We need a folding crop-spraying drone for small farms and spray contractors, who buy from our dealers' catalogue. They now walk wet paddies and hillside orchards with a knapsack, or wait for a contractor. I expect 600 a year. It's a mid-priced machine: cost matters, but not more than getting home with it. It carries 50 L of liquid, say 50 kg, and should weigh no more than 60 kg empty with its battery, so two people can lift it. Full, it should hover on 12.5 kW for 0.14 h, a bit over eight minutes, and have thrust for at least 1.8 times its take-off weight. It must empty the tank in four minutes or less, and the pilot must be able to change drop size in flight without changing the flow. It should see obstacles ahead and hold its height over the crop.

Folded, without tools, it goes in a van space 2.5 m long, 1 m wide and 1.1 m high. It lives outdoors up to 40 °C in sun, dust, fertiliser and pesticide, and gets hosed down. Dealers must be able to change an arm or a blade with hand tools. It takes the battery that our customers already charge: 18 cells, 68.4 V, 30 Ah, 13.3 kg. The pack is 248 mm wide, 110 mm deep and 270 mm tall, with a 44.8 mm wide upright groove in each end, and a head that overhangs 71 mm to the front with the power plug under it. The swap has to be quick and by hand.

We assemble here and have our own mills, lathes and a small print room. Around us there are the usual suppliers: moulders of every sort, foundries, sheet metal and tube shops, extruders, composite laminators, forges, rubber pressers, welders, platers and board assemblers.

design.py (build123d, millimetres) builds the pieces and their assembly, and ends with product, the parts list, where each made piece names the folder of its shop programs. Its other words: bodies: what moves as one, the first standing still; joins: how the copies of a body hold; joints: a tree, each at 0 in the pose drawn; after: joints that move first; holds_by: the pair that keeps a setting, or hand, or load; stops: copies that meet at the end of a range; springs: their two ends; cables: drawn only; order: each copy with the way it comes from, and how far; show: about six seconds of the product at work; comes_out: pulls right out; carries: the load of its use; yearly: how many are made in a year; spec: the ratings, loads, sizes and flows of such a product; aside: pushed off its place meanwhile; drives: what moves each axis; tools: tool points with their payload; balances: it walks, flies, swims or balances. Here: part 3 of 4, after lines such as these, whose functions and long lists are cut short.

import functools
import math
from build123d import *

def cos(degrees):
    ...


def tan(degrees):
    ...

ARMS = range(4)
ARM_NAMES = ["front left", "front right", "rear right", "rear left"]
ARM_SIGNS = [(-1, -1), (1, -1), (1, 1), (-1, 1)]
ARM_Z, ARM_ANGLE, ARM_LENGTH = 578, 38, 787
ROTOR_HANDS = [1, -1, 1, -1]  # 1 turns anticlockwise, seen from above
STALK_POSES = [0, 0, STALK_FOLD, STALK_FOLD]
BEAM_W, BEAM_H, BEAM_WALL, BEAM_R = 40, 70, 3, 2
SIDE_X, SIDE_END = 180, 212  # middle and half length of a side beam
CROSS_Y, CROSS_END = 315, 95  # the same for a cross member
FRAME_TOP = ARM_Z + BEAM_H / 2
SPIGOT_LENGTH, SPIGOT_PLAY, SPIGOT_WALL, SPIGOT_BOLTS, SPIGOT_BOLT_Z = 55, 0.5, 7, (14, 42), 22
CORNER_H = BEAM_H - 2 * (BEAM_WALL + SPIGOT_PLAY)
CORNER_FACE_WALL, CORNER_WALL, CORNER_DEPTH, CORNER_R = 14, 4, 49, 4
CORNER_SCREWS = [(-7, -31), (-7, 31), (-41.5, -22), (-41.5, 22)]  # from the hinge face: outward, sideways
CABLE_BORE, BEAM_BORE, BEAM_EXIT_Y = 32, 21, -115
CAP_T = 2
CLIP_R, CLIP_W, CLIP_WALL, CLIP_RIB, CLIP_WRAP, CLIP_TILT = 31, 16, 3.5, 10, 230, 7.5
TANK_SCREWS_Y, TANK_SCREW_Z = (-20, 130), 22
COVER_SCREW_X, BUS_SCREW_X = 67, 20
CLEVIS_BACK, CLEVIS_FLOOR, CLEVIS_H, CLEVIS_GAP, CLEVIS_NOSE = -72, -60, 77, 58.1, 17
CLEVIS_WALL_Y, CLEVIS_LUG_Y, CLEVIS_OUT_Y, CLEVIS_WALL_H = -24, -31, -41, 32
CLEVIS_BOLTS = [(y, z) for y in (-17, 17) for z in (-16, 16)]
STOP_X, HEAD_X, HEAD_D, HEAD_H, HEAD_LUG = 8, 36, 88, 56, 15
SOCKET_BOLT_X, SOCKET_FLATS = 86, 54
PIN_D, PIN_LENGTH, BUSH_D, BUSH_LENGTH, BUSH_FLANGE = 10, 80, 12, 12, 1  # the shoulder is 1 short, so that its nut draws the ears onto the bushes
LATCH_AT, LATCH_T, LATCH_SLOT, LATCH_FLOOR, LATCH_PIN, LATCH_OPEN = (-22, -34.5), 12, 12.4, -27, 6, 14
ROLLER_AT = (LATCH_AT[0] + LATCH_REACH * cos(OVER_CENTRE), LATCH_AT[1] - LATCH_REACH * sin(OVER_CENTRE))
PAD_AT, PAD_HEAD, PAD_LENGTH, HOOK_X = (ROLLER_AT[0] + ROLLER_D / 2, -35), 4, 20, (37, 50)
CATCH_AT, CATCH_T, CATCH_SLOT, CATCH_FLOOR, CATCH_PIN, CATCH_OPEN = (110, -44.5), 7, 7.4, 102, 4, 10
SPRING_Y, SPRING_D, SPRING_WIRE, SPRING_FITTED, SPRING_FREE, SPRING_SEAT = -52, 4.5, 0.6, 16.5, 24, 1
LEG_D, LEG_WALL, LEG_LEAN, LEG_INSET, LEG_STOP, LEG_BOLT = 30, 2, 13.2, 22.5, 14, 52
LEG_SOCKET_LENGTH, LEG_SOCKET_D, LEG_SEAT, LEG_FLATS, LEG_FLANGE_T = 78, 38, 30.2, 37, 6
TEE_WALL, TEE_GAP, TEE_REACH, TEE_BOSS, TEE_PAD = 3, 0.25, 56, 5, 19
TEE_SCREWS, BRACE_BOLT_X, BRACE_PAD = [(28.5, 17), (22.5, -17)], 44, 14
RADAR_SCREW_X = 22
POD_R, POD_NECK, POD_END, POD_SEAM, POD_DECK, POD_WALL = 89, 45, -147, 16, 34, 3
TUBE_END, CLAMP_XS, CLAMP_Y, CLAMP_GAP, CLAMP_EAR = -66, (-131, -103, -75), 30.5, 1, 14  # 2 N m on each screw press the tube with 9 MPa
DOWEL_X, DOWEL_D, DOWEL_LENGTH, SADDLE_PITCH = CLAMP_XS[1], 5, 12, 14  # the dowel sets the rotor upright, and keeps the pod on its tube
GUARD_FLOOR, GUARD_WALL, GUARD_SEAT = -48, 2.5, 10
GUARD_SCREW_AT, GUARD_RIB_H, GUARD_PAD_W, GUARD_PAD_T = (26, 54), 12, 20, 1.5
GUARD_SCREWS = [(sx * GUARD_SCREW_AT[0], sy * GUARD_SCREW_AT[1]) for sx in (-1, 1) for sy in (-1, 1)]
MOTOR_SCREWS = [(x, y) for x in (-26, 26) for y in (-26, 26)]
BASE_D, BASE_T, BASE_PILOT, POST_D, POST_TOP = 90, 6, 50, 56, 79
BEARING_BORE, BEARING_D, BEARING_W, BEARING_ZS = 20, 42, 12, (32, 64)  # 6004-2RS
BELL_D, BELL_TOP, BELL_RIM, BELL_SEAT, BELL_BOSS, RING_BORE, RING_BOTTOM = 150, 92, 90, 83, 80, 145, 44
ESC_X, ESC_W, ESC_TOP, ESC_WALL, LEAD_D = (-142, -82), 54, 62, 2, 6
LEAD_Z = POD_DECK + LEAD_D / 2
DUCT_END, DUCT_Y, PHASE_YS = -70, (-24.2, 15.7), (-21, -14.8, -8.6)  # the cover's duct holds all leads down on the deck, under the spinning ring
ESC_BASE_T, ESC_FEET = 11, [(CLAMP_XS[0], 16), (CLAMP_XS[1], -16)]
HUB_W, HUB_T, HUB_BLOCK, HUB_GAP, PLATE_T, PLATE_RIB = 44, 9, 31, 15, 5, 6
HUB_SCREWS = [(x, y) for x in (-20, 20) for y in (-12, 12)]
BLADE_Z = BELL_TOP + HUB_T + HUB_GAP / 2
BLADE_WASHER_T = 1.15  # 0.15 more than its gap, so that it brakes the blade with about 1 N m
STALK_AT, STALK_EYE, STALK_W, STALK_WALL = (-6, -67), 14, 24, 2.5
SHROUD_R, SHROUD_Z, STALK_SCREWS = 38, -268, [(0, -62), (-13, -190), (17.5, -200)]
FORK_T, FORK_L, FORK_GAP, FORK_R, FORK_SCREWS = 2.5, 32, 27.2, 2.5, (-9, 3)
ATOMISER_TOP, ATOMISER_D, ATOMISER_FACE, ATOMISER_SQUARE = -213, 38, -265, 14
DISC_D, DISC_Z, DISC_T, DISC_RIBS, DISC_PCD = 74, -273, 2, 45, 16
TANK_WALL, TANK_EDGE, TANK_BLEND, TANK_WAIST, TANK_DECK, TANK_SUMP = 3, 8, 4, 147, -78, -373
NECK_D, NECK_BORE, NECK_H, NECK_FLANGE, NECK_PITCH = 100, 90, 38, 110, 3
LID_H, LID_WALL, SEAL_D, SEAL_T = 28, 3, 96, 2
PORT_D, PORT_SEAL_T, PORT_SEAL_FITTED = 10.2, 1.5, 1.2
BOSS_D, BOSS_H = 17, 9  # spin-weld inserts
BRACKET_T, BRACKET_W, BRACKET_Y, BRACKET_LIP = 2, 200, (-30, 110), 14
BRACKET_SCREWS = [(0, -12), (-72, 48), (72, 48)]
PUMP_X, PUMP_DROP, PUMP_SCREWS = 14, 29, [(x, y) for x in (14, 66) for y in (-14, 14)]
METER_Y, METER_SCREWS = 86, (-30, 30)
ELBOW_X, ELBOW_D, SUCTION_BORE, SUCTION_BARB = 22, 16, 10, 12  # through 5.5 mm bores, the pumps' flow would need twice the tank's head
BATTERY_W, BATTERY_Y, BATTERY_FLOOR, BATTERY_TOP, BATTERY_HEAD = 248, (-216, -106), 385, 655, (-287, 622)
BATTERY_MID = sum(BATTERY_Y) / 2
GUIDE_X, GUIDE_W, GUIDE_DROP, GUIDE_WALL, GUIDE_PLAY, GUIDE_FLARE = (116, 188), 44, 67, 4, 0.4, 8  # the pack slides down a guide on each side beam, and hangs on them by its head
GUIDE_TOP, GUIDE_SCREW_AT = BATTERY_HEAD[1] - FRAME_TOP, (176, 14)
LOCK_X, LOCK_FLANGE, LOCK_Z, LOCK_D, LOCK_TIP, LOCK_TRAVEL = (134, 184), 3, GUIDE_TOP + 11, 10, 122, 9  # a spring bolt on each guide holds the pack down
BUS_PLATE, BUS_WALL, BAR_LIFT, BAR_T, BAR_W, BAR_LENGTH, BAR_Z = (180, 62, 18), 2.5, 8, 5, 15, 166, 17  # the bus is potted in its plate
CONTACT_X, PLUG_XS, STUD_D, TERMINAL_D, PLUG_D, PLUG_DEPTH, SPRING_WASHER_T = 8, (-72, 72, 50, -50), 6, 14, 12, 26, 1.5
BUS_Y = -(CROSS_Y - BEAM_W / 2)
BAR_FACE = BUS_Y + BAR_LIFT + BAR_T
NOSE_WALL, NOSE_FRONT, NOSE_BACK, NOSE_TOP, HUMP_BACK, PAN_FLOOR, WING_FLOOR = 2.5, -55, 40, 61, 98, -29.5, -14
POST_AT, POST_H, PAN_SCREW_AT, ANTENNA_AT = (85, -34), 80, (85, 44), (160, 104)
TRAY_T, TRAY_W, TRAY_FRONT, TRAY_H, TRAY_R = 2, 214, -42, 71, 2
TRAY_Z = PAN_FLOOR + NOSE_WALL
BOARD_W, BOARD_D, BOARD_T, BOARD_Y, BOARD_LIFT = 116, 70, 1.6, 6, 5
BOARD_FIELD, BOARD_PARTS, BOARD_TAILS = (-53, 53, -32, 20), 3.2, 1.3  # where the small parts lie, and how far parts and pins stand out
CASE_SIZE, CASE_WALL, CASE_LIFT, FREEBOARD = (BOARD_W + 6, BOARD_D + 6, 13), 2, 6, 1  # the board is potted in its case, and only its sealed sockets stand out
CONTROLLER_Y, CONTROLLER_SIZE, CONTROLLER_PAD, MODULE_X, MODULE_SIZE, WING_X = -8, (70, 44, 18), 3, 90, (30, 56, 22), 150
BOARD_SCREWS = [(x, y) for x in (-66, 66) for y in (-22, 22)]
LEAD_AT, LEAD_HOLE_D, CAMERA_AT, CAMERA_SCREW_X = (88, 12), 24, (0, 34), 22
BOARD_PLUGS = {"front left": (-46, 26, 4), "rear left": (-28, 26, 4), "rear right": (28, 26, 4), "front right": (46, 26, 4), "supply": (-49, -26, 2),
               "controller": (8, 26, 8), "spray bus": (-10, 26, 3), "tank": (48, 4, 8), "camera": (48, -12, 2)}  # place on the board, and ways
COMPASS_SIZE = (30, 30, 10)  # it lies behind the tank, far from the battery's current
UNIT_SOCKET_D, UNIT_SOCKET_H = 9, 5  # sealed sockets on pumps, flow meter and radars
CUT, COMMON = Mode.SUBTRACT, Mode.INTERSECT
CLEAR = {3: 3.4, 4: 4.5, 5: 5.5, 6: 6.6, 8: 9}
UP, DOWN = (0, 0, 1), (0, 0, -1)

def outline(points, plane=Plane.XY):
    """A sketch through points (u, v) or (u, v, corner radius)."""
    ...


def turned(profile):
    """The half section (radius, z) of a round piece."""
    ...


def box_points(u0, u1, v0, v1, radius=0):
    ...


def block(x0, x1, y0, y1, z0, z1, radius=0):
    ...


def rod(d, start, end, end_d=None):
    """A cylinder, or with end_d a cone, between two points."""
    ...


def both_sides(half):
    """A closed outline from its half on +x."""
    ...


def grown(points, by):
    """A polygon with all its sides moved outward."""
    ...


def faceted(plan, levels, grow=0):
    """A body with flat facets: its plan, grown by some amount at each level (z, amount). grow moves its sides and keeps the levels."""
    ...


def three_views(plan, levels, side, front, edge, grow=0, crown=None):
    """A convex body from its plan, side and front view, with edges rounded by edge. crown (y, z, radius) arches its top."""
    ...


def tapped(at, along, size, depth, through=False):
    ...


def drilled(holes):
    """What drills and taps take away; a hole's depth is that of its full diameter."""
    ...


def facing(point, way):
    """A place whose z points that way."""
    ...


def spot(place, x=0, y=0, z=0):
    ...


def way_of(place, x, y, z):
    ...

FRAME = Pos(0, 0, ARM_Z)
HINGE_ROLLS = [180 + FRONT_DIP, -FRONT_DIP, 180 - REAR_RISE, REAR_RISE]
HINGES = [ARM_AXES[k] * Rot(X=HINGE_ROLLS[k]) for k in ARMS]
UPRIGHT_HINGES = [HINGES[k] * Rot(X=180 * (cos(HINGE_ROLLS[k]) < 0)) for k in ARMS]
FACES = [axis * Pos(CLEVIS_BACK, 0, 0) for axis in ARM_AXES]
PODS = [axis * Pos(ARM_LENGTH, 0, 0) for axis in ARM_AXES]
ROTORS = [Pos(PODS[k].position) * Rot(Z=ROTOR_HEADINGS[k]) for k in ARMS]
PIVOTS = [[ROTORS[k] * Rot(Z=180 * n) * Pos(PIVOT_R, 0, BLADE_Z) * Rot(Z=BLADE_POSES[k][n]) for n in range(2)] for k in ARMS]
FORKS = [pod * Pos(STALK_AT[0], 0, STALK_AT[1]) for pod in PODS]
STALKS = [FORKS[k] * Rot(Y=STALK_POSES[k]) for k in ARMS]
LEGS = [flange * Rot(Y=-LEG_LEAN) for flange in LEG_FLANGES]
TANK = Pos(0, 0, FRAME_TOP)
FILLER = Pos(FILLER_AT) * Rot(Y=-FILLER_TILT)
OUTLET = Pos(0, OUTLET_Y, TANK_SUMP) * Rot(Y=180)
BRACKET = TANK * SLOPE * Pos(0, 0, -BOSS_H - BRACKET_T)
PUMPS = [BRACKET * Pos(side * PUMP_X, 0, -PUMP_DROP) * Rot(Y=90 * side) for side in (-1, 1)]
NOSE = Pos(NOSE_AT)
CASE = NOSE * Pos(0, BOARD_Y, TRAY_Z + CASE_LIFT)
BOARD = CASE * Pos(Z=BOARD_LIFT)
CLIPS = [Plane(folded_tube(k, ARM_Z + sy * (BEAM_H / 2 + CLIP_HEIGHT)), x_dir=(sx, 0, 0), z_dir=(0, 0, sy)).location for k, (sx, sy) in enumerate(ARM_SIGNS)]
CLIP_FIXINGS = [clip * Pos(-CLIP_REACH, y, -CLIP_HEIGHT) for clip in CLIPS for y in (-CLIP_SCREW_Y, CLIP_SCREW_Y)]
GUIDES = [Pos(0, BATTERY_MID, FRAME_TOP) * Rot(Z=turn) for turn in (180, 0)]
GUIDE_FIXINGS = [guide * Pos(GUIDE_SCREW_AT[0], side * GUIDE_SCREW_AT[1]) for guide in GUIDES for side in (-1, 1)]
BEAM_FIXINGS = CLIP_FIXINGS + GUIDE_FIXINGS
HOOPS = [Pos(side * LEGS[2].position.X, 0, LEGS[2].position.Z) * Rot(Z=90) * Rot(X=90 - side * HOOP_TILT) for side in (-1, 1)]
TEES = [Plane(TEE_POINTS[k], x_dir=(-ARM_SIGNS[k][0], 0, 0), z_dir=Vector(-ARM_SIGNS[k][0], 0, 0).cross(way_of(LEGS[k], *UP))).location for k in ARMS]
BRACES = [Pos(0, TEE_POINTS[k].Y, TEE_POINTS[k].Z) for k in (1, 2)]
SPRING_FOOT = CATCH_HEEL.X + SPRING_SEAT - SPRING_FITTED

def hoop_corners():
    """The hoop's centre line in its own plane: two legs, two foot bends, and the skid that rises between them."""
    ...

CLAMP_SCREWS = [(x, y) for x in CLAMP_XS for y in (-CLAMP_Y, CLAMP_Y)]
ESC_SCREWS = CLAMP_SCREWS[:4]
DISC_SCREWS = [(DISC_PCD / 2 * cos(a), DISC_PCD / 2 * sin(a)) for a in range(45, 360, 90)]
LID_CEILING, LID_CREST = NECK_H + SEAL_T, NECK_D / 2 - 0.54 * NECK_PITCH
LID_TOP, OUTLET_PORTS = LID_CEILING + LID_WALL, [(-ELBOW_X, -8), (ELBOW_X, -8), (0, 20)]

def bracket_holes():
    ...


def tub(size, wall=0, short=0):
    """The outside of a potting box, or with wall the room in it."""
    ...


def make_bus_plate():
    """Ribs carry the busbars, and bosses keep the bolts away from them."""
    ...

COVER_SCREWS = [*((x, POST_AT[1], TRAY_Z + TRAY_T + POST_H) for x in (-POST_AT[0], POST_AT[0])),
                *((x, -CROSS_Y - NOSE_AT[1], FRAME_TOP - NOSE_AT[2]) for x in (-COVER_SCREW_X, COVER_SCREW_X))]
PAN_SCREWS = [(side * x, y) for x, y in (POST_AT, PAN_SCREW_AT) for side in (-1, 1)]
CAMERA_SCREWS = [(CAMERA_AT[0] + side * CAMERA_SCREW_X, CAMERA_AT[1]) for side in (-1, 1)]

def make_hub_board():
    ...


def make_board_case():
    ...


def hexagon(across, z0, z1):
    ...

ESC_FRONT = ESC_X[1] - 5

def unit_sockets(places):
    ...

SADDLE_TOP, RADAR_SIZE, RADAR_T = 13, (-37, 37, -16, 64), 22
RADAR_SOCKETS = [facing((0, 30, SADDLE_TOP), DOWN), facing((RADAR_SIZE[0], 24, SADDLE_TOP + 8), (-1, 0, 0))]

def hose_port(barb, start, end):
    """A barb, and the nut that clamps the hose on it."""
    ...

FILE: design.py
PUMP_MOTOR, PUMP_LENGTH, PUMP_PORTS, PUMP_PORT_END = 78, 129, (94, 118), 45
PUMP_SOCKETS = [facing((0, -25, 64), (0, -1, 0)), facing((0, 12, 0), DOWN), facing((0, 25, 16), (0, 1, 0))]
PUMP_HOLES = [tapped((side * PUMP_DROP, y, z), (-side, 0, 0), 4, 7) for side in (-1, 1) for z, y in PUMP_SCREWS]


def make_pump():
    """Along z: motor with its driver, then the head with outlet and inlet."""
    with BuildPart() as pump:
        add(block(-PUMP_DROP, PUMP_DROP, -25, 25, 0, PUMP_MOTOR, 7))
        revolve(turned([(0, PUMP_MOTOR), (24, PUMP_MOTOR), (24, 84), (28, 84), (28, 112), (24, 114), (24, PUMP_LENGTH, 5), (0, PUMP_LENGTH)]), Axis.Z)
        with Locations((0, 0, 100)):
            with PolarLocations(30, 4, 45):
                Cylinder(5, 30)
        for z, barb in zip(PUMP_PORTS, (8, SUCTION_BARB)):
            add(hose_port(barb, (0, 10, z), (0, PUMP_PORT_END, z)))
        revolve(turned([(0, 8), (2.5, 8), (2.5, 14), (14.5, 14), (14.5, 87), (22, 87), (22, 101), (7, 103), (7, 122), (0, 122)]), Axis.Z, mode=CUT)
        add([rod(bore, (0, 0, z), (0, PUMP_PORT_END, z)) for z, bore in zip(PUMP_PORTS, (5.5, SUCTION_BORE))], mode=CUT)
        add(unit_sockets(PUMP_SOCKETS))
        add(drilled(PUMP_HOLES), mode=CUT)
    return pump.part


def make_pump_impeller():
    with BuildPart() as impeller:
        revolve(turned([(0, 8.1), (2.45, 8.1), (2.45, 14.2), (14.4, 14.2), (14.4, 87.2), (21, 87.2), (21, 90), (4, 90), (4, 99), (0, 99)]), Axis.Z)
        with Locations((0, 0, 94)):
            with PolarLocations(12, 6):
                Box(17, 1.6, 10)
    return impeller.part


METER_SIZE, METER_PORT_Z, METER_OUTLETS = (-45, 45, -20, 20, -34, 0), -20, (-32, 32, 12, -12)
METER_SOCKETS = [*(facing((x, METER_SIZE[2], -PUMP_DROP), (0, -1, 0)) for x in (-30, 0)), *(facing((x, 0, METER_SIZE[4]), DOWN) for x in (0, 20))]
METER_HOLES = [tapped((x, 0, 0), DOWN, 4, 7) for x in METER_SCREWS]


def make_flow_meter():
    z = METER_PORT_Z
    with BuildPart() as meter:
        add(block(*METER_SIZE, 6))
        for side in (-1, 1):
            add(hose_port(8, (side * 40, 0, z), (side * 60, 0, z)))
        for x in METER_OUTLETS:
            add(hose_port(6, (x, 15, z), (x, 34, z)))
        add([rod(5.5, (side * 8, 0, z), (side * 60, 0, z)) for side in (-1, 1)], mode=CUT)
        add([rod(4, (x, 0, z), (x, 34, z)) for x in METER_OUTLETS], mode=CUT)
        add(unit_sockets(METER_SOCKETS))
        add(drilled(METER_HOLES), mode=CUT)
    return meter.part


def make_strainer():
    """A mesh basket whose rubber rim seals the outlet."""
    top = NECK_H + SEAL_T
    with BuildPart() as strainer:
        revolve(turned([(0, -34), (38, -34), (43, NECK_H - 0.3), (SEAL_D / 2, NECK_H - 0.3), (SEAL_D / 2, top), (41.5, top), (36.6, -32.5), (0, -32.5)]), Axis.Z)
        with Locations((0, 0, -13), (0, 0, 17)):
            with PolarLocations(40, 6):
                Box(20, 30, 24, mode=CUT)
    return strainer.part


ELBOW_PORT, ELBOW_NUT_H = (32, 0, 16), 5


def make_elbow():
    x, _, z = ELBOW_PORT
    with BuildPart() as elbow:
        add([hexagon(22, 0, z + 7), rod(ELBOW_D, (0, 0, -10), (0, 0, 0)), *hose_port(SUCTION_BARB, (0, 0, z), ELBOW_PORT)])
        add([rod(SUCTION_BORE + 0.5, (0, 0, -10), (0, 0, z + 3)), rod(SUCTION_BORE, (0, 0, z), ELBOW_PORT)], mode=CUT)
    return elbow.part


def make_elbow_nut():
    with BuildPart() as nut:
        add(hexagon(22, 0, ELBOW_NUT_H))
        Hole(ELBOW_D / 2)
    return nut.part


def make_stem_fitting(d, high):
    """A breather or a level switch: a round body on an M10 stem."""
    with BuildPart() as fitting:
        revolve(turned([(0, -10), (5, -10), (5, 0), (d / 2, 0), (d / 2, high, 2), (0, high)]), Axis.Z)
    return fitting.part


def make_antenna(d, high):
    with BuildPart() as antenna:
        revolve(turned([(0, -9), (4, -9), (4, 0), (d * 0.36, 0), (d * 0.36, high * 0.45), (d / 2, high * 0.55), (d / 2, high, d / 5), (0, high)]), Axis.Z)
    return antenna.part


BATTERY = Pos(0, BATTERY_MID, BATTERY_FLOOR)
BUS = Pos(0, BAR_FACE, ARM_Z)
BUS_BOX = Pos(0, BUS_Y, ARM_Z) * Rot(X=-90)
SOCKET_W, SOCKET_H, SOCKET_TOP, SOCKET_FLOOR, SOCKET_BACK = 52, 54, 42, 24, 5.5
BATTERY_PLUG, PLUG_FLOAT = (-18, 18, 10, 24), 1.2  # the plug touches only its sprung contacts, and stops 2 short of the socket's floor
SOCKET_HOLES = [tapped((x, 0, 0), (0, 1, 0), 5, 12) for x in (-BUS_SCREW_X, BUS_SCREW_X)]


def contact_hole(pole):
    return tapped((pole * CONTACT_X, 0, pole * BAR_Z), (0, 1, 0), 6, 11)


def contact_blocks(pole):
    x, z = pole * CONTACT_X, pole * BAR_Z
    return [block(x - 7, x + 7, 0, 19, z - 6, z + 6), block(x - 5, x + 5, 15, 19, z, SOCKET_TOP - 1)]


def make_contact(pole):
    """A blade in the battery socket, on the plus (1) or the minus (-1) busbar."""
    with BuildPart() as contact:
        add(contact_blocks(pole))
        add(drilled([contact_hole(pole)]), mode=CUT)
    return contact.part


def battery_groove():
    """For a guide; it flares at the pack's foot."""
    plan = grown(box_points(GUIDE_X[0], GUIDE_X[1], -GUIDE_W / 2, GUIDE_W / 2), GUIDE_PLAY)
    return faceted(plan, [(0, GUIDE_FLARE), (4 * GUIDE_FLARE, 0), (BATTERY_HEAD[1] - BATTERY_FLOOR, 0)])


def make_battery():
    """About the middle of its floor. The head overhangs, with the plug under it."""
    half, (y0, y1), top = BATTERY_W / 2, (y - BATTERY_MID for y in BATTERY_Y), BATTERY_TOP - BATTERY_FLOOR
    nose, chin = BATTERY_HEAD[0] - BATTERY_MID, BATTERY_HEAD[1] - BATTERY_FLOOR
    plug, ledge = BATTERY.inverse() * BUS, FRAME_TOP + LOCK_Z - LOCK_D / 2 - GUIDE_PLAY - BATTERY_FLOOR
    with BuildPart() as battery:
        add(block(-half, half, y0, y1, 0, chin, 10))
        chamfer(battery.edges().group_by(Axis.Z)[0], 6)
        add(three_views([p[:2] for p in box_points(-half - 5, half + 5, nose, y1 + 1)], [(chin - 20, 0), (top + 20, 0)], [(nose - 5, chin), (y1 + 5, chin), (y1 + 5, top - 22), (y1 - 24, top), (nose - 5, top)],
                        both_sides([(half + 9, chin - 5), (half + 9, top - 12), (half - 10, top + 3)]), 4))
        add(block(-70, 70, -75, 10, top - 4, top + 1, 10), mode=CUT)  # hand well
        add([block(side * 84, side * 116, y, y + 26, top - 2, top + 5, 4) for side in (-1, 1) for y in (-88, -18)])  # stacking pads
        add([rod(9, (x, 22, top - 1), (x, 22, top + 1.5)) for x in (-36, -12, 12, 36)])  # charge lamps
        add(plug * faceted(box_points(*BATTERY_PLUG), [(SOCKET_FLOOR + 2, -1.5), (SOCKET_FLOOR + 5, 0), (BATTERY_HEAD[1] - ARM_Z + 1, 0)]))
        with PolarLocations(0, 2):
            add([battery_groove(), block(LOCK_TIP - 1, half + 6, -7, 7, ledge, ledge + LOCK_D + 2)], mode=CUT)
        add([*(plug * contact_blocks(pole)[1] for pole in (-1, 1)), make_battery_handle()], mode=CUT)
    return battery.part


def make_battery_handle():
    top = BATTERY_TOP - BATTERY_FLOOR
    with BuildPart() as handle:
        with BuildSketch(Plane.XZ.offset(40)):
            with BuildLine():
                ThreePointArc((-92, top), (0, top + 33), (92, top))
                Line((92, top), (76, top))
                ThreePointArc((76, top), (0, top + 26), (-76, top))
                Line((-76, top), (-92, top))
            make_face()
        extrude(amount=10, both=True)
        for x in (-84, 84):  # its feet are shut in the case
            add([block(x - 6, x + 6, -46, -34, top - 6, top), block(x - 10, x + 10, -50, -30, top - 10, top - 6)])
    return handle.part


def lock_rod(d, x0, x1):
    return rod(d, (x0, 0, LOCK_Z), (x1, 0, LOCK_Z))


def make_battery_latch():
    x0, x1 = LOCK_X
    with BuildPart() as case:
        add([block(x0, x1, -19, 19, GUIDE_TOP, GUIDE_TOP + LOCK_FLANGE, 4), block(x0, x1, -8, 8, GUIDE_TOP, LOCK_Z + 8)])
        add([lock_rod(LOCK_D + 0.1, x0, x1), lock_rod(LOCK_D + 3.2, x0 + 5, x0 + 9 + LOCK_TRAVEL)], mode=CUT)
        with Locations([(GUIDE_SCREW_AT[0], side * GUIDE_SCREW_AT[1]) for side in (-1, 1)]):
            Hole(CLEAR[4] / 2)
    return case.part


def make_battery_bolt():
    """The pack's head pushes it back by its bevel. Pulled and turned a quarter, it stays open."""
    (x0, x1), low = LOCK_X, LOCK_Z - LOCK_D / 2 + 1
    with BuildPart() as bolt:
        add([lock_rod(LOCK_D, LOCK_TIP, x1), lock_rod(LOCK_D + 3, x0 + 6, x0 + 9), lock_rod(18, x1, x1 + 12)])
        extrude(outline([(LOCK_TIP, low), (LOCK_TIP + LOCK_D, low + LOCK_D + 2), (LOCK_TIP, low + LOCK_D + 2)], Plane.XZ), LOCK_D, both=True, mode=CUT)
    return bolt.part


def make_battery_socket():
    half, depth = SOCKET_W / 2, BATTERY_PLUG[3] + 5
    with BuildPart() as socket:
        add([block(-half, half, 0, depth, -SOCKET_H / 2, SOCKET_H / 2), block(-half, half, SOCKET_BACK, depth, 0, SOCKET_TOP)])
        add(faceted(box_points(*BATTERY_PLUG), [(SOCKET_FLOOR, 0), (SOCKET_TOP - 2, 0), (SOCKET_TOP, 1.5)], PLUG_FLOAT), mode=CUT)
        add([*contact_blocks(1), *contact_blocks(-1), *drilled(SOCKET_HOLES)], mode=CUT)
    return socket.part


def make_bus_terminal(pole):
    """A shrouded bullet socket on the plus bar, and a shrouded pin on the minus bar, so that no lead fits the wrong pole."""
    middle = [(4, 12), (4, 2), (0, 2)] if pole > 0 else [(4, 12), (4, 21, 1.5), (0, 21)]
    with BuildPart() as terminal:
        revolve(turned([(0, -BAR_T), (STUD_D / 2, -BAR_T), (STUD_D / 2, 0), (TERMINAL_D / 2, 0), (TERMINAL_D / 2, 18), (PLUG_D / 2, 18), (PLUG_D / 2, 12), *middle]), Axis.Z)
    return terminal.part


def make_motor_plug(pole):
    """Its boot seals in the terminal's shroud, and it passes through every bore between the pod and the bus."""
    middle = [(0, 3), (4, 3, 1.5), (4, 12)] if pole > 0 else [(0, 22), (4, 22), (4, 12)]
    with BuildPart() as plug:
        revolve(turned([*middle, (PLUG_D / 2, 12), (PLUG_D / 2, PLUG_DEPTH, 1.5), (0, PLUG_DEPTH)]), Axis.Z)
    return plug.part


def make_bus_potting():
    face, top = BAR_LIFT + BAR_T, BUS_PLATE[2]
    with BuildPart() as resin:
        add(tub(BUS_PLATE, BUS_WALL, FREEBOARD))
        add([make_bus_plate(), block(-SOCKET_W / 2, SOCKET_W / 2, -SOCKET_H / 2, SOCKET_H / 2, face, top)], mode=CUT)
        for pole in (-1, 1):
            y = -pole * BAR_Z
            add(block(-BAR_LENGTH / 2, BAR_LENGTH / 2, y - BAR_W / 2, y + BAR_W / 2, BAR_LIFT, face), mode=CUT)
            add([*(rod(TERMINAL_D, (x, y, face), (x, y, top)) for x in PLUG_XS), rod(14, (pole * CONTACT_X, y, BUS_WALL), (pole * CONTACT_X, y, BAR_LIFT)),
                 rod(8, (pole * BUS_SCREW_X, 0, 0), (pole * BUS_SCREW_X, 0, top))], mode=CUT)
    return resin.part

def make_board_potting():
    with BuildSketch() as sockets:
        for x, y, ways in BOARD_PLUGS.values():  # JST JWPF
            with Locations((x, y)):
                Rectangle(*((2 * ways + 3.1, 8.5) if ways < 6 else (12, 12.6)))
    parts = outline(box_points(*BOARD_FIELD)) - offset(sockets.sketch, 1.5)
    with BuildPart() as resin:
        add(tub(CASE_SIZE, CASE_WALL, FREEBOARD))
        add([make_board_case(), Pos(Z=BOARD_LIFT) * make_hub_board()], mode=CUT)
        extrude(Pos(Z=BOARD_LIFT - BOARD_TAILS) * sockets.sketch, CASE_SIZE[2], mode=CUT)
        extrude(Pos(Z=BOARD_LIFT + BOARD_T) * parts, BOARD_PARTS, mode=CUT)
    return resin.part


def make_cased_unit(size, fins=0):
    length, width, high = size
    with BuildPart() as unit:
        add(block(-length / 2, length / 2, -width / 2, width / 2, 0, high, 3))
        if fins:
            with Locations((0, 0, high)):
                with GridLocations(length, 5, 1, fins):
                    Box(length, 2.5, 8, mode=CUT)
    return unit.part


CAMERA_HOLES = [tapped((side * CAMERA_SCREW_X, 0, 0), DOWN, 3, 7) for side in (-1, 1)]


def make_camera():
    with BuildPart() as camera:
        add(block(-34, 34, -12, 16, -24, 0, 4))
        add([rod(d, (x, -12, -12), (x, -16, -12)) for x, d in ((-21, 13), (0, 16), (21, 13))])  # lens between two lamps
        add(drilled(CAMERA_HOLES), mode=CUT)
    return camera.part


def make_post():
    with BuildPart() as post:
        add(hexagon(8, 0, POST_H))
        add([rod(4, (0, 0, 0), (0, 0, 10)), rod(4, (0, 0, POST_H - 10), (0, 0, POST_H))], mode=CUT)
    return post.part


# ======== The place of every copy

SIDES = (-1, 1)
TURNED_OVER = Rot(X=180)


def per_arm(frames, *places):
    return [frame * place for frame in frames for place in places]


def heads(points, z, way=UP):
    """Screws, nuts or washers on a level face."""
    return [Pos(x, y, z) * (TURNED_OVER if way == DOWN else Location()) for x, y in points]


def beside_tank(x):
    return [facing((side * x, y, ARM_Z + TANK_SCREW_Z), (side, 0, 0)) for side in SIDES for y in TANK_SCREWS_Y]


ALL_PIVOTS = [pivot for pair in PIVOTS for pivot in pair]
RADARS = [BRACES[0] * Rot(X=90), BRACES[1] * Rot(Y=180)]
TANK_LID, TANK_CUP = TANK * FILLER, TANK * OUTLET
METER = BRACKET * Pos(0, METER_Y, 0)
ELBOWS = [TANK_CUP * Pos(x, y, LID_TOP + PORT_SEAL_FITTED) * Rot(Z=180 * (x < 0)) for x, y in OUTLET_PORTS[:2]]
BREATHER = TANK_LID * Pos(Z=LID_TOP + PORT_SEAL_FITTED)
LEVEL_SWITCH = TANK_CUP * Pos(*OUTLET_PORTS[2], LID_CEILING - PORT_SEAL_FITTED) * TURNED_OVER
ANTENNAS = [NOSE * Pos(side * ANTENNA_AT[0], ANTENNA_AT[1], NOSE_TOP) for side in SIDES]
CONTROLLER = CASE * Pos(0, CONTROLLER_Y, CASE_SIZE[2] - FREEBOARD + CONTROLLER_PAD)
WINGS = [NOSE * Pos(side * WING_X, -2, WING_FLOOR + NOSE_WALL) for side in SIDES]
MODULES, RECEIVER = [NOSE * Pos(-MODULE_X, 7, TRAY_Z + TRAY_T), WINGS[0]], WINGS[1]
CAMERA = NOSE * Pos(*CAMERA_AT, PAN_FLOOR)
COMPASS = Pos(0, CROSS_Y - BEAM_W / 2, ARM_Z) * Rot(X=90)
CORNER_NAMES = [f"{name.capitalize()} corner" for name in ARM_NAMES]
BLADE_NAMES = {1: "Anticlockwise blade", -1: "Clockwise blade"}
POLES = {1: "Plus", -1: "Minus"}
SPIGOT_BOLT_HEIGHTS = [(back, ARM_Z + z * SPIGOT_BOLT_Z) for back in SPIGOT_BOLTS for z in SIDES]
FOOT_AT = hoop_corners()[1]
BARS = [BUS * Rot(Y=turn) * Pos(Z=BAR_Z) for turn in (0, 180)]
BEARINGS = per_arm(PODS, *(Pos(Z=z) for z in BEARING_ZS))

PLACES = {
    "Left side beam": [FRAME * Pos(X=-SIDE_X)], "Right side beam": [FRAME * Pos(X=SIDE_X)],
    "Front cross member": [FRAME * Pos(Y=-CROSS_Y)], "Rear cross member": [FRAME * Pos(Y=CROSS_Y)],
    **{CORNER_NAMES[k]: [Pos(FACES[k].position)] for k in ARMS},
    "Corner cap": [Pos(FACES[k].position) * Pos(Z=(CORNER_H + CAP_T) / 2) * turn for k, turn in zip(ARMS, (Rot(Z=180), Rot(X=180), Rot(), Rot(Y=180)))],
    "Arm clip": CLIPS, "Clip liner": CLIPS,
    "Rivet nut": [*per_arm(BEAM_FIXINGS, TURNED_OVER), *heads([(x, -CROSS_Y) for x in (-COVER_SCREW_X, COVER_SCREW_X)], FRAME_TOP, DOWN)],
    "Tank mount": per_arm(beside_tank(SIDE_X - BEAM_W / 2), TURNED_OVER), "Tank screw": beside_tank(TANK_WAIST + BOSS_H),
    "Grommet": [facing((side * (SIDE_X - BEAM_W / 2), BEAM_EXIT_Y, ARM_Z), (-side, 0, 0)) for side in SIDES],
    "Clevis": HINGES, "Arm socket": HINGES, "Latch lever": HINGES, "Latch catch": HINGES,
    "Latch roller": per_arm(HINGES, Pos(*ROLLER_AT, -LATCH_T / 2)), "Latch pad": per_arm(HINGES, Pos(PAD_AT[0] + PAD_HEAD, PAD_AT[1]) * Rot(Y=-90)),
    "Corner grommet": per_arm(FACES, facing((-CORNER_DEPTH, 0, 0), (-1, 0, 0))),
    "Latch spring": per_arm(HINGES, facing((SPRING_FOOT, SPRING_Y, 0), (1, 0, 0))),
    "Hinge bush": per_arm(HINGES, Pos(Z=-HEAD_H / 2 - BUSH_FLANGE), TURNED_OVER * Pos(Z=-HEAD_H / 2 - BUSH_FLANGE)),
    "Hinge pin": per_arm(UPRIGHT_HINGES, Pos(Z=CLEVIS_H / 2 + 2)),
    "Front arm tube": per_arm(UPRIGHT_HINGES[:2], Pos(X=HEAD_X)), "Rear arm tube": per_arm(UPRIGHT_HINGES[2:], Pos(X=HEAD_X)),
    "Leg socket": LEGS, "Left hoop": HOOPS[:1], "Right hoop": HOOPS[1:],
    "Foot": per_arm(HOOPS, *(Pos(side * FOOT_AT[0], FOOT_AT[1]) for side in SIDES)),
    "Front brace": BRACES[:1], "Rear brace": BRACES[1:],
    "Brace clamp": TEES, "Brace clamp back": per_arm(TEES, TURNED_OVER),
    "Radar": RADARS, "Radar saddle": per_arm(RADARS, *(Pos(X=side * RADAR_SCREW_X) * Rot(X=turn) for turn in (0, 180) for side in SIDES)),
    "Pod housing": PODS, "Tube clamp": PODS, "Pod guard": PODS, "Motor base": PODS, "Stator core": PODS, "Stator winding": PODS,
    "Speed controller": PODS, "Pod lamp": PODS, "Controller cover": PODS,
    "Bearing outer ring": BEARINGS, "Bearing inner ring": BEARINGS,
    "Outer spacer": per_arm(PODS, Pos(Z=BEARING_ZS[0] + BEARING_W)), "Inner spacer": per_arm(PODS, Pos(Z=BEARING_ZS[0] + BEARING_W)),
    "Motor shaft": ROTORS, "Motor bell": ROTORS, "Magnet ring": ROTORS,
    "Shaft washer": per_arm(ROTORS, Pos(Z=BEARING_ZS[0]) * TURNED_OVER),
    "Rotor hub": per_arm(ROTORS, Pos(Z=BELL_TOP)), "Hub plate": per_arm(ROTORS, Pos(Z=BLADE_Z + HUB_GAP / 2)),
    "Blade sleeve": per_arm(ALL_PIVOTS, Pos(Z=-HUB_GAP / 2)),
    "Blade washer": per_arm(ALL_PIVOTS, Pos(Z=-HUB_GAP / 2), Pos(Z=HUB_GAP / 2 - BLADE_WASHER_T)),
    **{name: [pivot for k in ARMS if ROTOR_HANDS[k] == hand for pivot in PIVOTS[k]] for hand, name in BLADE_NAMES.items()},
    "Stalk fork": FORKS, "Stalk shell": STALKS, "Stalk cover": STALKS, "Atomiser motor": STALKS, "Atomiser rotor": STALKS,
    "Atomiser disc": per_arm(STALKS, Pos(Z=DISC_Z)),
    "Tank": [TANK], "Tank neck": [TANK_LID, TANK_CUP], "Filler cap": [TANK_LID], "Outlet cap": [TANK_CUP], "Outlet plate": [TANK_CUP], "Strainer": [TANK_CUP],
    "Cap gasket": [TANK_LID * Pos(Z=NECK_H - 0.3)], "Breather": [BREATHER], "Hose elbow": ELBOWS,
    "Elbow nut": per_arm([TANK_CUP], *heads(OUTLET_PORTS[:2], LID_TOP - LID_WALL, DOWN)), "Elbow seal": per_arm(ELBOWS, Pos(Z=-PORT_SEAL_FITTED)),
    "Level switch": [LEVEL_SWITCH], "Port seal": per_arm([BREATHER, LEVEL_SWITCH], Pos(Z=-PORT_SEAL_FITTED)),
    "Tank insert": [*beside_tank(TANK_WAIST), *per_arm([BRACKET], *heads(BRACKET_SCREWS, BRACKET_T + BOSS_H, DOWN))],
    "Pump bracket": [BRACKET], "Pump": PUMPS, "Pump impeller": PUMPS, "Flow meter": [METER],
    "Battery": [BATTERY], "Battery handle": [BATTERY], "Battery socket": [BUS], "Plus contact": [BUS], "Minus contact": [BUS],
    "Battery guide": GUIDES, "Battery latch": GUIDES, "Battery bolt": GUIDES,
    "Bus plate": [BUS_BOX], "Bus potting": [BUS_BOX], "Busbar": BARS, "Terminal washer": per_arm(BARS, facing((CONTACT_X, -BAR_T, 0), (0, -1, 0))),
    **{f"{name} {kind}": [BUS * facing((x, 0, pole * BAR_Z), (0, 1, 0)) for x in PLUG_XS] for pole, name in POLES.items() for kind in ("bus terminal", "motor plug")},
    "Electronics tray": [NOSE], "Nose pan": [NOSE], "Nose cover": [NOSE], "Lead grommet": [NOSE * Pos(*LEAD_AT, TRAY_Z + TRAY_T)],
    "Board case": [CASE], "Hub board": [BOARD], "Board potting": [CASE],
    "Cover post": per_arm([NOSE], *heads(PAN_SCREWS[:2], TRAY_Z + TRAY_T)),
    "Controller pad": [CONTROLLER * Pos(Z=-CONTROLLER_PAD)], "Flight controller": [CONTROLLER], "Power module": MODULES, "Receiver": [RECEIVER],
    "Camera": [CAMERA], "Compass": [COMPASS], "Satellite antenna": ANTENNAS[:1], "Link antenna": ANTENNAS[1:],
}

# Screws in tapped metal are set with thread locker; nuts on bolts through tubes are only drawn snug
FASTENERS = {  # name: standard, places
    "Beam bolt": ("ISO7380 M5x12", [place for sx, sy in ARM_SIGNS for back, z in SPIGOT_BOLT_HEIGHTS for place in (
        facing((sx * (SIDE_X + BEAM_W / 2), sy * (SIDE_END - back), z), (sx, 0, 0)), facing((sx * (CROSS_END - back), sy * (CROSS_Y + BEAM_W / 2 + TRAY_T * (sy < 0)), z), (0, sy, 0)))]),
    "Cap screw": ("ISO7380 M5x10", per_arm(FACES, *heads(CORNER_SCREWS, CORNER_H / 2 + CAP_T))),
    "Guide screw": ("ISO4762 M4x20", per_arm(GUIDE_FIXINGS, Pos(Z=GUIDE_TOP + LOCK_FLANGE))),
    "Clip screw": ("ISO7380 M4x12", per_arm(CLIP_FIXINGS, Pos(Z=CLIP_WALL))),
    "Clevis screw": ("ISO4762 M6x25", per_arm(HINGES, *(facing((CLEVIS_FLOOR, y, z), (1, 0, 0)) for y, z in CLEVIS_BOLTS))),
    "Hinge washer": ("ISO7089 M10", per_arm(UPRIGHT_HINGES, Pos(Z=CLEVIS_H / 2), TURNED_OVER * Pos(Z=CLEVIS_H / 2))),
    "Hinge nut": ("ISO10511 M8", per_arm(UPRIGHT_HINGES, TURNED_OVER * Pos(Z=CLEVIS_H / 2 + 2))),
    "Latch pin": (f"ISO2338 {LATCH_PIN}x{CLEVIS_WALL_H}", per_arm(HINGES, *heads([LATCH_AT, ROLLER_AT], -CLEVIS_WALL_H / 2))),
    "Catch pin": (f"ISO2338 {CATCH_PIN}x{LATCH_T}", per_arm(HINGES, Pos(*CATCH_AT, -LATCH_T / 2))),
    "Pad nut": ("ISO4035 M6", per_arm(HINGES, Pos(HOOK_X[1], PAD_AT[1]) * Rot(Y=90))),
    "Pod dowel": (f"ISO2338 {DOWEL_D}x{DOWEL_LENGTH}", per_arm(PODS, Pos(DOWEL_X, 0, POD_DECK - 0.5 - DOWEL_LENGTH))),
    "Socket bolt": ("ISO4762 M5x65", per_arm(UPRIGHT_HINGES, Pos(SOCKET_BOLT_X, 0, SOCKET_FLATS / 2))),
    "Socket nut": ("ISO10511 M5", per_arm(UPRIGHT_HINGES, TURNED_OVER * Pos(SOCKET_BOLT_X, 0, SOCKET_FLATS / 2))),
    "Flange screw": ("ISO4762 M5x16", per_arm(FACES, *heads(CORNER_SCREWS, -CORNER_H / 2 - LEG_FLANGE_T, DOWN))),
    "Leg bolt": ("ISO4762 M5x45", per_arm(LEGS, facing((0, -LEG_FLATS / 2, -LEG_BOLT), (0, -1, 0)))),
    "Leg nut": ("ISO10511 M5", per_arm(LEGS, facing((0, LEG_FLATS / 2, -LEG_BOLT), (0, 1, 0)))),
    "Tee bolt": ("ISO4762 M5x45", per_arm(TEES, Pos(Z=TEE_PAD))),
    "Tee nut": ("ISO10511 M5", per_arm(TEES, TURNED_OVER * Pos(Z=TEE_PAD))),
    "Gusset screw": ("ISO4762 M4x16", per_arm(TEES, *heads(TEE_SCREWS, TEE_BOSS))),
    "Gusset nut": ("ISO10511 M4", per_arm(TEES, *heads(TEE_SCREWS, -TEE_BOSS, DOWN))),
    "Brace bolt": ("ISO4762 M4x35", per_arm(TEES, Pos(BRACE_BOLT_X, 0, BRACE_PAD))),
    "Brace nut": ("ISO10511 M4", per_arm(TEES, TURNED_OVER * Pos(BRACE_BOLT_X, 0, BRACE_PAD))),
    "Radar screw": ("ISO4762 M4x35", per_arm(RADARS, *heads([(side * RADAR_SCREW_X, 0) for side in SIDES], -SADDLE_TOP, DOWN))),
    "Clamp screw": ("ISO4762 M5x25", per_arm(PODS, *heads(CLAMP_SCREWS, -CLAMP_EAR, DOWN))),
    "Guard screw": ("ISO4762 M4x12", per_arm(PODS, *heads(GUARD_SCREWS, GUARD_SEAT - GUARD_WALL, DOWN))),
    "Motor screw": ("ISO7380 M6x20", per_arm(PODS, *heads(MOTOR_SCREWS, POD_DECK + BASE_T))),
    "Controller foot screw": ("ISO4762 M3x16", per_arm(PODS, *heads(ESC_FEET, POD_DECK + ESC_BASE_T))),
    "Controller screw": ("ISO4762 M3x8", per_arm(PODS, *heads(ESC_SCREWS, POD_DECK + 2.5))),
    "Shaft screw": ("ISO4762 M8x16", per_arm(ROTORS, Pos(Z=BEARING_ZS[0] - 2) * TURNED_OVER)),
    "Hub screw": ("ISO4762 M6x40", per_arm(ROTORS, *heads(HUB_SCREWS, BLADE_Z + HUB_GAP / 2 + PLATE_T))),
    "Blade bolt washer": ("ISO7089 M8", per_arm(ALL_PIVOTS, Pos(Z=HUB_GAP / 2 + PLATE_T))),
    "Blade bolt": ("ISO7380 M8x30", per_arm(ALL_PIVOTS, Pos(Z=HUB_GAP / 2 + PLATE_T + 1.6))),
    "Fork screw": ("ISO7380 M4x16", per_arm(PODS, *heads([(STALK_AT[0] + x, 0) for x in FORK_SCREWS], GUARD_FLOOR - FORK_T, DOWN))),
    "Fork nut": ("ISO10511 M4", per_arm(PODS, *heads([(STALK_AT[0] + x, 0) for x in FORK_SCREWS], GUARD_FLOOR + GUARD_WALL + GUARD_PAD_T))),
    "Stalk washer": ("NYLON M6", per_arm(FORKS, *(facing((0, side * STALK_W / 2, 0), (0, side, 0)) for side in SIDES))),
    "Stalk bolt": ("ISO4762 M6x40", per_arm(FORKS, facing((0, -FORK_GAP / 2 - FORK_T, 0), (0, -1, 0)))),
    "Stalk nut": ("ISO10511 M6", per_arm(FORKS, facing((0, FORK_GAP / 2 + FORK_T, 0), (0, 1, 0)))),
    "Stalk screw": ("TAPPING 2.9x13", per_arm(STALKS, *(facing((x, -3, z), (0, -1, 0)) for x, z in STALK_SCREWS))),
    "Disc screw": ("ISO7380 M3x16", per_arm(STALKS, *heads(DISC_SCREWS, DISC_Z - DISC_T, DOWN))),
    "Breather nut": ("ISO4035 M10x1", [TANK_LID * Pos(Z=LID_TOP - LID_WALL) * TURNED_OVER]),
    "Port nut": ("ISO4035 M10x1", per_arm([TANK_CUP], *heads(OUTLET_PORTS[2:], LID_TOP))),
    "Bracket screw": ("ISO7380 M5x10", per_arm([BRACKET], *heads(BRACKET_SCREWS, 0, DOWN))),
    "Pump screw": ("ISO7380 M4x8", per_arm([BRACKET], *heads([p[:2] for p in bracket_holes()[len(BRACKET_SCREWS):]], BRACKET_T))),
    "Bus bolt": ("ISO4762 M5x25", [facing((side * BUS_SCREW_X, BUS_Y - BEAM_WALL, ARM_Z), (0, -1, 0)) for side in SIDES]),
    "Terminal screw": ("ISO7380 M6x16", per_arm(PLACES["Terminal washer"], Pos(Z=SPRING_WASHER_T))),
    "Board standoff": (f"STANDOFF M3x{CASE_LIFT}", per_arm([CASE], *heads(BOARD_SCREWS, -CASE_LIFT))),
    "Board screw": ("ISO4762 M3x6", per_arm([CASE], *heads(BOARD_SCREWS, CASE_WALL))),
    "Tray nut": ("CLINCH M4", per_arm([NOSE], *heads(PAN_SCREWS[2:], TRAY_Z + TRAY_T))),
    "Pan screw": ("ISO7380 M4x10", per_arm([NOSE], *heads(PAN_SCREWS, PAN_FLOOR, DOWN))),
    "Camera screw": ("ISO7380 M3x10", per_arm([NOSE], *heads(CAMERA_SCREWS, TRAY_Z + TRAY_T))),
    "Cover screw": ("ISO7380 M4x10", [NOSE * Pos(x, y, z + NOSE_WALL) for x, y, z in COVER_SCREWS]),
    "Antenna nut": ("ISO4035 M8", per_arm(ANTENNAS, Pos(Z=-NOSE_WALL) * TURNED_OVER)),
}
PLACES |= {name: places for name, (_, places) in FASTENERS.items()}


# ======== Cables and hoses
# Supply rails:
#   68.4 V, 180 A in hover and 540 A for seconds at full thrust: battery, socket with precharge, two busbars. Pulling the battery isolates everything; the remote disarms all drives.
#     Each speed controller: two motor plugs and a pair of 8 AWG leads (45 A in hover, 135 A peak). It carries the lamp.
#       Its three 8 AWG phase leads feed the stator: at 0.21 N m/A, 82 A in hover, 94 A at rated torque and 174 A at the peak.
#     Each atomiser (own driver, 2 A): a fused tap of its pod's speed controller, by a three-core lead.
#     Both pumps (own drivers, 2.5 A each) and each power module (1 A): fused taps of the battery socket.
#   12 V flight rail, 0.75 A: the second power module feeds only the flight controller, and through it the receiver.
#   12 V service rail, 1.9 A: the first power module to the hub board, where each branch has its fuse: the tank lead for flow meter, valves, radars and compass (1.2 A, fuse 2 A),
#     the camera (0.5 A, fuse 1 A), the 5 V regulator (fuse 0.5 A), and through a diode the flight controller's stand-by input (fuse 2 A).
#   5 V, 0.2 A: made on the hub board for its spray controller and CAN transceiver.
#   Motor CAN and throttles: flight controller, hub board, one signal lead to each speed controller.
#   Spray CAN, on the flight controller's second port: the spray controller, and the tank lead that chains pumps, flow meter, level switch, both radars and the compass.
#   Video: a lead of its own from the camera to the receiver.
# At each hinge the three leads and the hose run in one braided sleeve

def cable(d, finish, *stops):
    """A cable along straight runs between stops (body, point), with its corners bent at a little over three diameters."""
    radius, points = 3.15 * d, [Vector(p) for _, p in stops]
    ways = [(b - a).normalized() for a, b in zip(points, points[1:])]
    through = [(stops[0][0], points[0], ways[0])]
    for (body, _), corner, before, after in zip(stops[1:], points[1:], ways, ways[1:]):
        half = before.get_angle(after) / 2
        reach = radius * tan(half)
        if half < 5:
            through.append((body, corner, (before + after).normalized()))
            continue
        middle = [(body, corner + (after - before).normalized() * (radius / cos(half) - radius), (before + after).normalized())] if half > 25 else []
        through += [(body, corner - before * reach, before), *middle, (body, corner + after * reach, after)]
    through.append((stops[-1][0], points[-1], ways[-1]))
    kept = [a for a, b in zip(through, through[1:]) if (a[1] - b[1]).length > 2] + through[-1:]
    return {"d": d, "finish": finish, "through": [[body, list(p), list(way)] for body, p, way in kept]}


def on(body, place, *points):
    return [(body, spot(place, *p)) for p in points]


def on_frame(*points, place=Location()):
    return on("frame", place, *points)


def board_pad(name, rise):
    x, y, _ = BOARD_PLUGS[name]
    return on_frame((x, y, BOARD_T), (x, y, rise), place=BOARD)


def plugged(socket, straight=0):
    """The end of a lead in a unit's socket, and its straight run from there."""
    return on_frame(*((0, 0, UNIT_SOCKET_H + z) for z in sorted({0, straight})), place=socket)


def arm_cables(k):
    (sx, sy), arm, stalk = ARM_SIGNS[k], f"{ARM_NAMES[k]} arm", f"{ARM_NAMES[k]} stalk"
    up, over = math.copysign(1, cos(HINGE_ROLLS[k])), FRAME_TOP + 5
    bay = lambda *points: on_frame(*((sx * x, y, ARM_Z + z) for x, y, z in points))

    def hinge(start, z):
        """From the corner through the clevis, past the pin on its inner side, and into the tube."""
        return on("frame", HINGES[k], (start, 0, z * up), (-56, -2, z * up)) + on(arm, HINGES[k], (0, 10, z * up), (SOCKET_BOLT_X + 30, 10, z * up))

    def beam(z):
        return bay((132, -152, z), (178, -93, z), (178, 205, z)) if sy > 0 else []

    def to_controller(d, y):
        turn = 3.15 * d
        return on(arm, PODS[k], (-200, y, LEAD_Z - 2 * turn), (-51, y, LEAD_Z - 2 * turn), (-51, y, LEAD_Z), (ESC_FRONT, y, LEAD_Z))

    def to_stalk(y, *points):
        bend = on(arm, PODS[k], (26, y, -94)) if STALK_POSES[k] else []
        return on(arm, PODS[k], (62, y, -43)) + bend + on(stalk, STALKS[k], *points)

    start, cables = -90 if sy > 0 else -142, []
    for finish, pole, lane, pod_y in (("red rubber", 1, 5, 12.5), ("black rubber", -1, -1.5, 6)):
        x, y, z = abs(PLUG_XS[k]), BAR_FACE + PLUG_DEPTH, pole * BAR_Z
        lead_out = bay((x, y, z), (x, -227, z), (131, -223, z * 1.2)) if sy > 0 else bay((x, y, z), (x, -241, z))
        cables.append(cable(LEAD_D, finish, *lead_out, *beam(lane - 3.5), *hinge(start, lane), *to_controller(LEAD_D, pod_y)))
    x = abs(BOARD_PLUGS[ARM_NAMES[k]][0])
    across = bay((x + 4, -281, over - ARM_Z), (138, -232, 30), (138, -190, 28)) if sy > 0 else bay((x + 4, -287, over - ARM_Z), (96, -270, 36))
    cables.append(cable(4, "black rubber", *board_pad(ARM_NAMES[k], over - BOARD.position.Z), *across, *beam(7), *hinge(start, 10.5), *to_controller(4, 0.5)))
    cables += [cable(LEAD_D, "black rubber", *on(arm, PODS[k], (ESC_FRONT, y, LEAD_Z), (-54, y, LEAD_Z))) for y in PHASE_YS]
    cables.append(cable(3, "black rubber", *on(arm, PODS[k], (ESC_FRONT, -3.5, LEAD_Z), (-56, -3.5, LEAD_Z), (-56, -7.5, -9), (62, -5, -9)),
                        *to_stalk(-5, (20, -6, -42), (18, -6, -85), (26, 0, -122), (9, 0, -180), (9, 0, ATOMISER_TOP))))
    port = METER_OUTLETS[k]
    under_tank = on_frame((port, 34, METER_PORT_Z), (port, 68 if sy < 0 else 86, METER_PORT_Z), place=METER)
    rising = bay((153, -82, -325), (153, -108, -110), (152, -108, -21), (146, -168, -21)) if sy < 0 else bay((156, -60, -335), (158, 197, -250), (130, 221, -160))
    cables.append(cable(8, "grey rubber", *under_tank, *rising, *hinge(-128 if sy < 0 else -139, -9), *on(arm, PODS[k], (-200, 0, -9), (62, 1.5, -9)),
                        *to_stalk(1.5, (22, 0, -42), (19.5, 0, -120), (0, 0, -180), (0, 0, ATOMISER_TOP + 18))))
    return cables


def body_cables():
    cables, high = [], MODULE_SIZE[2]
    for side, elbow in zip(SIDES, ELBOWS[::-1]):
        outlet, inlet = (side * (PUMP_X + z) for z in PUMP_PORTS)
        cables.append(cable(16, "grey rubber", *on_frame(ELBOW_PORT, (abs(inlet) - ELBOW_X, 0, ELBOW_PORT[2]), place=elbow), *on_frame((inlet, 120, -PUMP_DROP), (inlet, PUMP_PORT_END, -PUMP_DROP), place=BRACKET)))
        cables.append(cable(12, "grey rubber", *on_frame((outlet, PUMP_PORT_END, -PUMP_DROP), (outlet, METER_Y + 1, -PUMP_DROP + 2), (side * 60, METER_Y, METER_PORT_Z), place=BRACKET)))
        unit = on_frame((-70, -14, 62), (-25, -14, 58), (-25, -14, CONTROLLER_SIZE[2]), place=CONTROLLER) if side < 0 else on_frame((0, 18, 46), (0, 18, high), place=RECEIVER)
        cables.append(cable(2, "black rubber", *on_frame((-side * 4, 0, -8), (-side * 68, -30, -8.5), (-side * 72, -72, -8.5), place=ANTENNAS[side > 0]), *unit))
    hole_x, hole_y = LEAD_AT
    lead = lambda *stops: cables.append(cable(3, "black rubber", *stops))
    for module, x, y, rise in zip(MODULES, (-21, -14), (-94, -104), (58, 44)):
        cables.append(cable(5, "red rubber", *on_frame((x, SOCKET_BACK, 38.5), (x, y, 38.5), place=BUS), *on_frame((0, 23, rise), (0, 23, high), place=module)))
    cables.append(cable(4, "red rubber", *on_frame((0, -23, high), (0, -23, high + 18), place=MODULES[0]), *board_pad("supply", 31)[::-1]))
    cables.append(cable(4, "red rubber", *on_frame((MODULE_SIZE[0] / 2, 0, 14.5), place=MODULES[1]), *on_frame((-CONTROLLER_SIZE[0] / 2, 0, 9), place=CONTROLLER)))
    for name in ("controller", "spray bus"):
        lead(*board_pad(name, 42), *on_frame(*((BOARD_PLUGS[name][0], 12, z) for z in (32, CONTROLLER_SIZE[2])), place=CONTROLLER))
    lead(*on_frame((CONTROLLER_SIZE[0] / 2, -16, 9), place=CONTROLLER), *on_frame((-MODULE_SIZE[0] / 2, -16, 14.5), place=RECEIVER))
    lead(*board_pad("camera", 30), *on_frame((hole_x, hole_y - 4, 14), (hole_x, hole_y - 4, -45), place=NOSE), *on_frame((34, -6, -15), place=CAMERA))
    lead(*on_frame((34, 4, -15), place=CAMERA), *on_frame((hole_x + 5, hole_y, -45), (hole_x + 5, hole_y, 3), place=NOSE), *on_frame((-MODULE_SIZE[0] / 2, 14, 14.5), place=RECEIVER))
    # the tank lead hangs loose ahead of the tank
    (left, right), (front, rear) = ([unit * socket for socket in PUMP_SOCKETS] for unit in PUMPS), (unit * socket for unit, socket in zip(RADARS, RADAR_SOCKETS))
    meter = [METER * socket for socket in METER_SOCKETS]
    lead(*board_pad("tank", 30), *on_frame((hole_x, hole_y + 3, 14), (hole_x, hole_y + 3, -46), place=NOSE), *on_frame((70, -330, 480), (24, -296, 432), (62, -260, 338)), *plugged(right[0], 26)[::-1])
    cables.append(cable(5, "black rubber", *on_frame((-20, 16, -SOCKET_H / 2), (-20, 16, -52), place=BUS), *on_frame((-138, -254, 524), (-153, -218, 490), (-154, -218, 350), (-124, -260, 312)),
                        *plugged(left[0], 24)[::-1]))
    cables.append(cable(6, "black rubber", *plugged(left[1]), *plugged(right[1])))
    lead(*plugged(left[2]), *plugged(meter[0]))
    lead(*plugged(meter[1], 24), *on_frame((0, -60, -68), (0, -135, -68), place=METER), *plugged(front, 28)[::-1])
    lead(*plugged(meter[2], 25), *on_frame((0, 0, -40), (0, 0, -10), place=LEVEL_SWITCH))
    lead(*plugged(meter[3], 18), *on_frame((76, -10, 214), (76, 135, 226)), *plugged(rear, 30)[::-1])
    lead(*plugged(RADARS[1] * RADAR_SOCKETS[0], 30), *on_frame(*((0, -COMPASS_SIZE[1] / 2 - drop, COMPASS_SIZE[2] / 2) for drop in (30, 0)), place=COMPASS))
    return cables


# ======== Names of copies, joins, joints and the order of assembly

def every(name):
    return [f"{name}-{n + 1}" for n in range(len(PLACES[name]))]


def of(name, k, among=4):
    """The copies of a piece that belong to arm k, or to the k-th of some other number of owners."""
    count = len(PLACES[name]) // among
    return every(name)[k * count:(k + 1) * count]


def one(name, k=0):
    return f"{name}-{k + 1}"


def blades(k):
    return of(BLADE_NAMES[ROTOR_HANDS[k]], k // 2, 2)


def tube(k):
    return one("Front arm tube" if k < 2 else "Rear arm tube", k % 2)


def place_of(copy):
    name, _, number = copy.rpartition("-")
    return PLACES[name][int(number) - 1]


def fit(copies, way=UP, travel=70):
    """Steps that bring copies in, each from the same way in its own coordinates."""
    steps = {}
    for copy in [copies] if isinstance(copies, str) else copies:
        coming = way_of(place_of(copy), *way)
        steps.setdefault(tuple(round(v, 3) for v in coming), {"put": [], "from": list(coming), "travel": travel})["put"].append(copy)
    return list(steps.values())


def group(name, steps, way, travel):
    return [{"group": name, "steps": steps}, {"put": [f"@{name}"], "from": list(way), "travel": travel}]


def first(*copies):
    return [{"put": list(copies)}]


def pour(copy):
    return [{"put": [copy], "in_place": "poured"}]


AHEAD, BEHIND, OUTWARD = (0, -1, 0), (0, 1, 0), (1, 0, 0)

def arm_steps(k):
    name, mine, pod, hinge = ARM_NAMES[k], lambda piece: of(piece, k), PODS[k], HINGES[k]
    bearings = [[outer, inner] for outer, inner in zip(mine("Bearing outer ring"), mine("Bearing inner ring"))]
    base = [*first(*mine("Motor base")), *fit(bearings[1], DOWN), *fit(mine("Outer spacer") + mine("Inner spacer"), DOWN), *fit(bearings[0], DOWN)]
    bell = [*first(*mine("Motor bell")), *fit(mine("Motor shaft")), *fit(mine("Magnet ring"), DOWN)]
    disc = [*first(*mine("Atomiser motor"), *mine("Atomiser rotor")), *fit(mine("Atomiser disc"), DOWN), *fit(mine("Disc screw"))]
    stalk = [*first(*mine("Stalk shell")), *group(f"{name} atomiser", disc, way_of(STALKS[k], *AHEAD), 70), *fit(mine("Stalk cover"), AHEAD), *fit(mine("Stalk screw")), *fit(mine("Stalk washer"))]
    guard = [*first(*mine("Pod guard")), *fit(mine("Stalk fork"), DOWN), *fit(mine("Fork screw")), *fit(mine("Fork nut"), travel=90),
             *group(f"{name} stalk", stalk, way_of(pod, *DOWN), 60), *fit(mine("Stalk bolt"), travel=120), *fit(mine("Stalk nut"), travel=100)]
    (lever_pin, roller_pin), above = mine("Latch pin"), (0, 0, math.copysign(1, cos(HINGE_ROLLS[k])))
    through_throat = [list(way_of(hinge, HOOK_X[0] - PAD_AT[0] - PAD_HEAD - PAD_LENGTH - 0.3, 0, 0)), list(way_of(hinge, 0, 30, 0))]
    lever = [*first(*mine("Latch lever")), {"put": mine("Latch pad"), "path": through_throat}, *fit(mine("Pad nut"), travel=20)]
    arm = [*first(*mine("Arm socket")), *fit(mine("Hinge bush"), DOWN), *fit(mine("Latch roller"), AHEAD), *fit(roller_pin, above),
           *fit(tube(k), OUTWARD, 90), *fit(mine("Socket bolt"), travel=80), *fit(mine("Socket nut")),
           *fit(mine("Pod housing")), *fit(mine("Pod dowel")), *fit(mine("Tube clamp"), DOWN), *fit(mine("Clamp screw")),
           *group(f"{name} motor base", base, UP, 40), *fit(mine("Motor screw")), *fit(mine("Stator core") + mine("Stator winding")),
           *fit(mine("Speed controller") + mine("Pod lamp")), *fit(mine("Controller foot screw")), *fit(mine("Controller cover")), *fit(mine("Controller screw")),
           *group(f"{name} bell", bell, UP, 70), *fit(mine("Shaft washer")), *fit(mine("Shaft screw")),
           *group(f"{name} guard", guard, DOWN, 70), *fit(mine("Guard screw"), travel=90)]
    return [*fit(mine("Clevis"), OUTWARD, 60), *fit(mine("Clevis screw"), travel=110),
            *group(f"{name} arm", arm, way_of(hinge, *OUTWARD), 60), *fit(mine("Hinge washer")), *fit(mine("Hinge pin"), travel=110), *fit(mine("Hinge nut")),
            *group(f"{name} lever", lever, way_of(hinge, *AHEAD), 30), *fit(lever_pin, above),
            *fit(mine("Latch spring"), travel=40), *fit(mine("Latch catch"), OUTWARD, 30), *fit(mine("Catch pin"), above)]


def propeller_steps(k):
    washers = of("Blade washer", k)
    return [*fit(of("Rotor hub", k)), *fit(of("Blade sleeve", k)), *fit(washers[::2]), *fit(blades(k)), *fit(washers[1::2]), *fit(of("Hub plate", k)),
            *fit(of("Hub screw", k)), *fit(of("Blade bolt washer", k)), *fit(of("Blade bolt", k))]


def frame_steps():
    corners = [one(name) for name in CORNER_NAMES]
    rear = [*first("Rear cross member-1"), *fit(corners[2], OUTWARD), *fit(corners[3], (-1, 0, 0))]
    tray = [*first("Electronics tray-1"), *fit(every("Board standoff"), DOWN), *fit(every("Tray nut"), travel=90)]
    bus = [*first("Battery socket-1", "Plus contact-1", "Minus contact-1")]
    for n, pole in enumerate(POLES.values()):
        bus += group(f"{pole.lower()} bar", [*first(one("Busbar", n)), *fit(every(f"{pole} bus terminal"))], AHEAD, 40)
    bus += [*fit(every("Terminal washer")), *fit(every("Terminal screw")), *fit("Bus plate-1", DOWN), *pour("Bus potting-1")]
    return [*first("Front cross member-1"), *fit(corners[0], (-1, 0, 0)), *fit(corners[1], OUTWARD), *fit(["Left side beam-1", "Right side beam-1"], BEHIND),
            *group("rear frame", rear, BEHIND, 70), *fit(every("Rivet nut"), DOWN), *fit(every("Grommet")), *fit(every("Corner grommet")), *fit(every("Tank mount")),
            *group("bus", bus, BEHIND, 70), *fit(every("Bus bolt"), travel=100),
            *group("tray", tray, AHEAD, 60), *fit(every("Beam bolt"), travel=150),
            *(step for k in ARMS for step in fit(one("Corner cap", k), (0, 0, 1 if k % 2 == 0 else -1))), *fit(every("Cap screw")),
            *fit(every("Plus motor plug") + every("Minus motor plug")), *fit("Compass-1")]
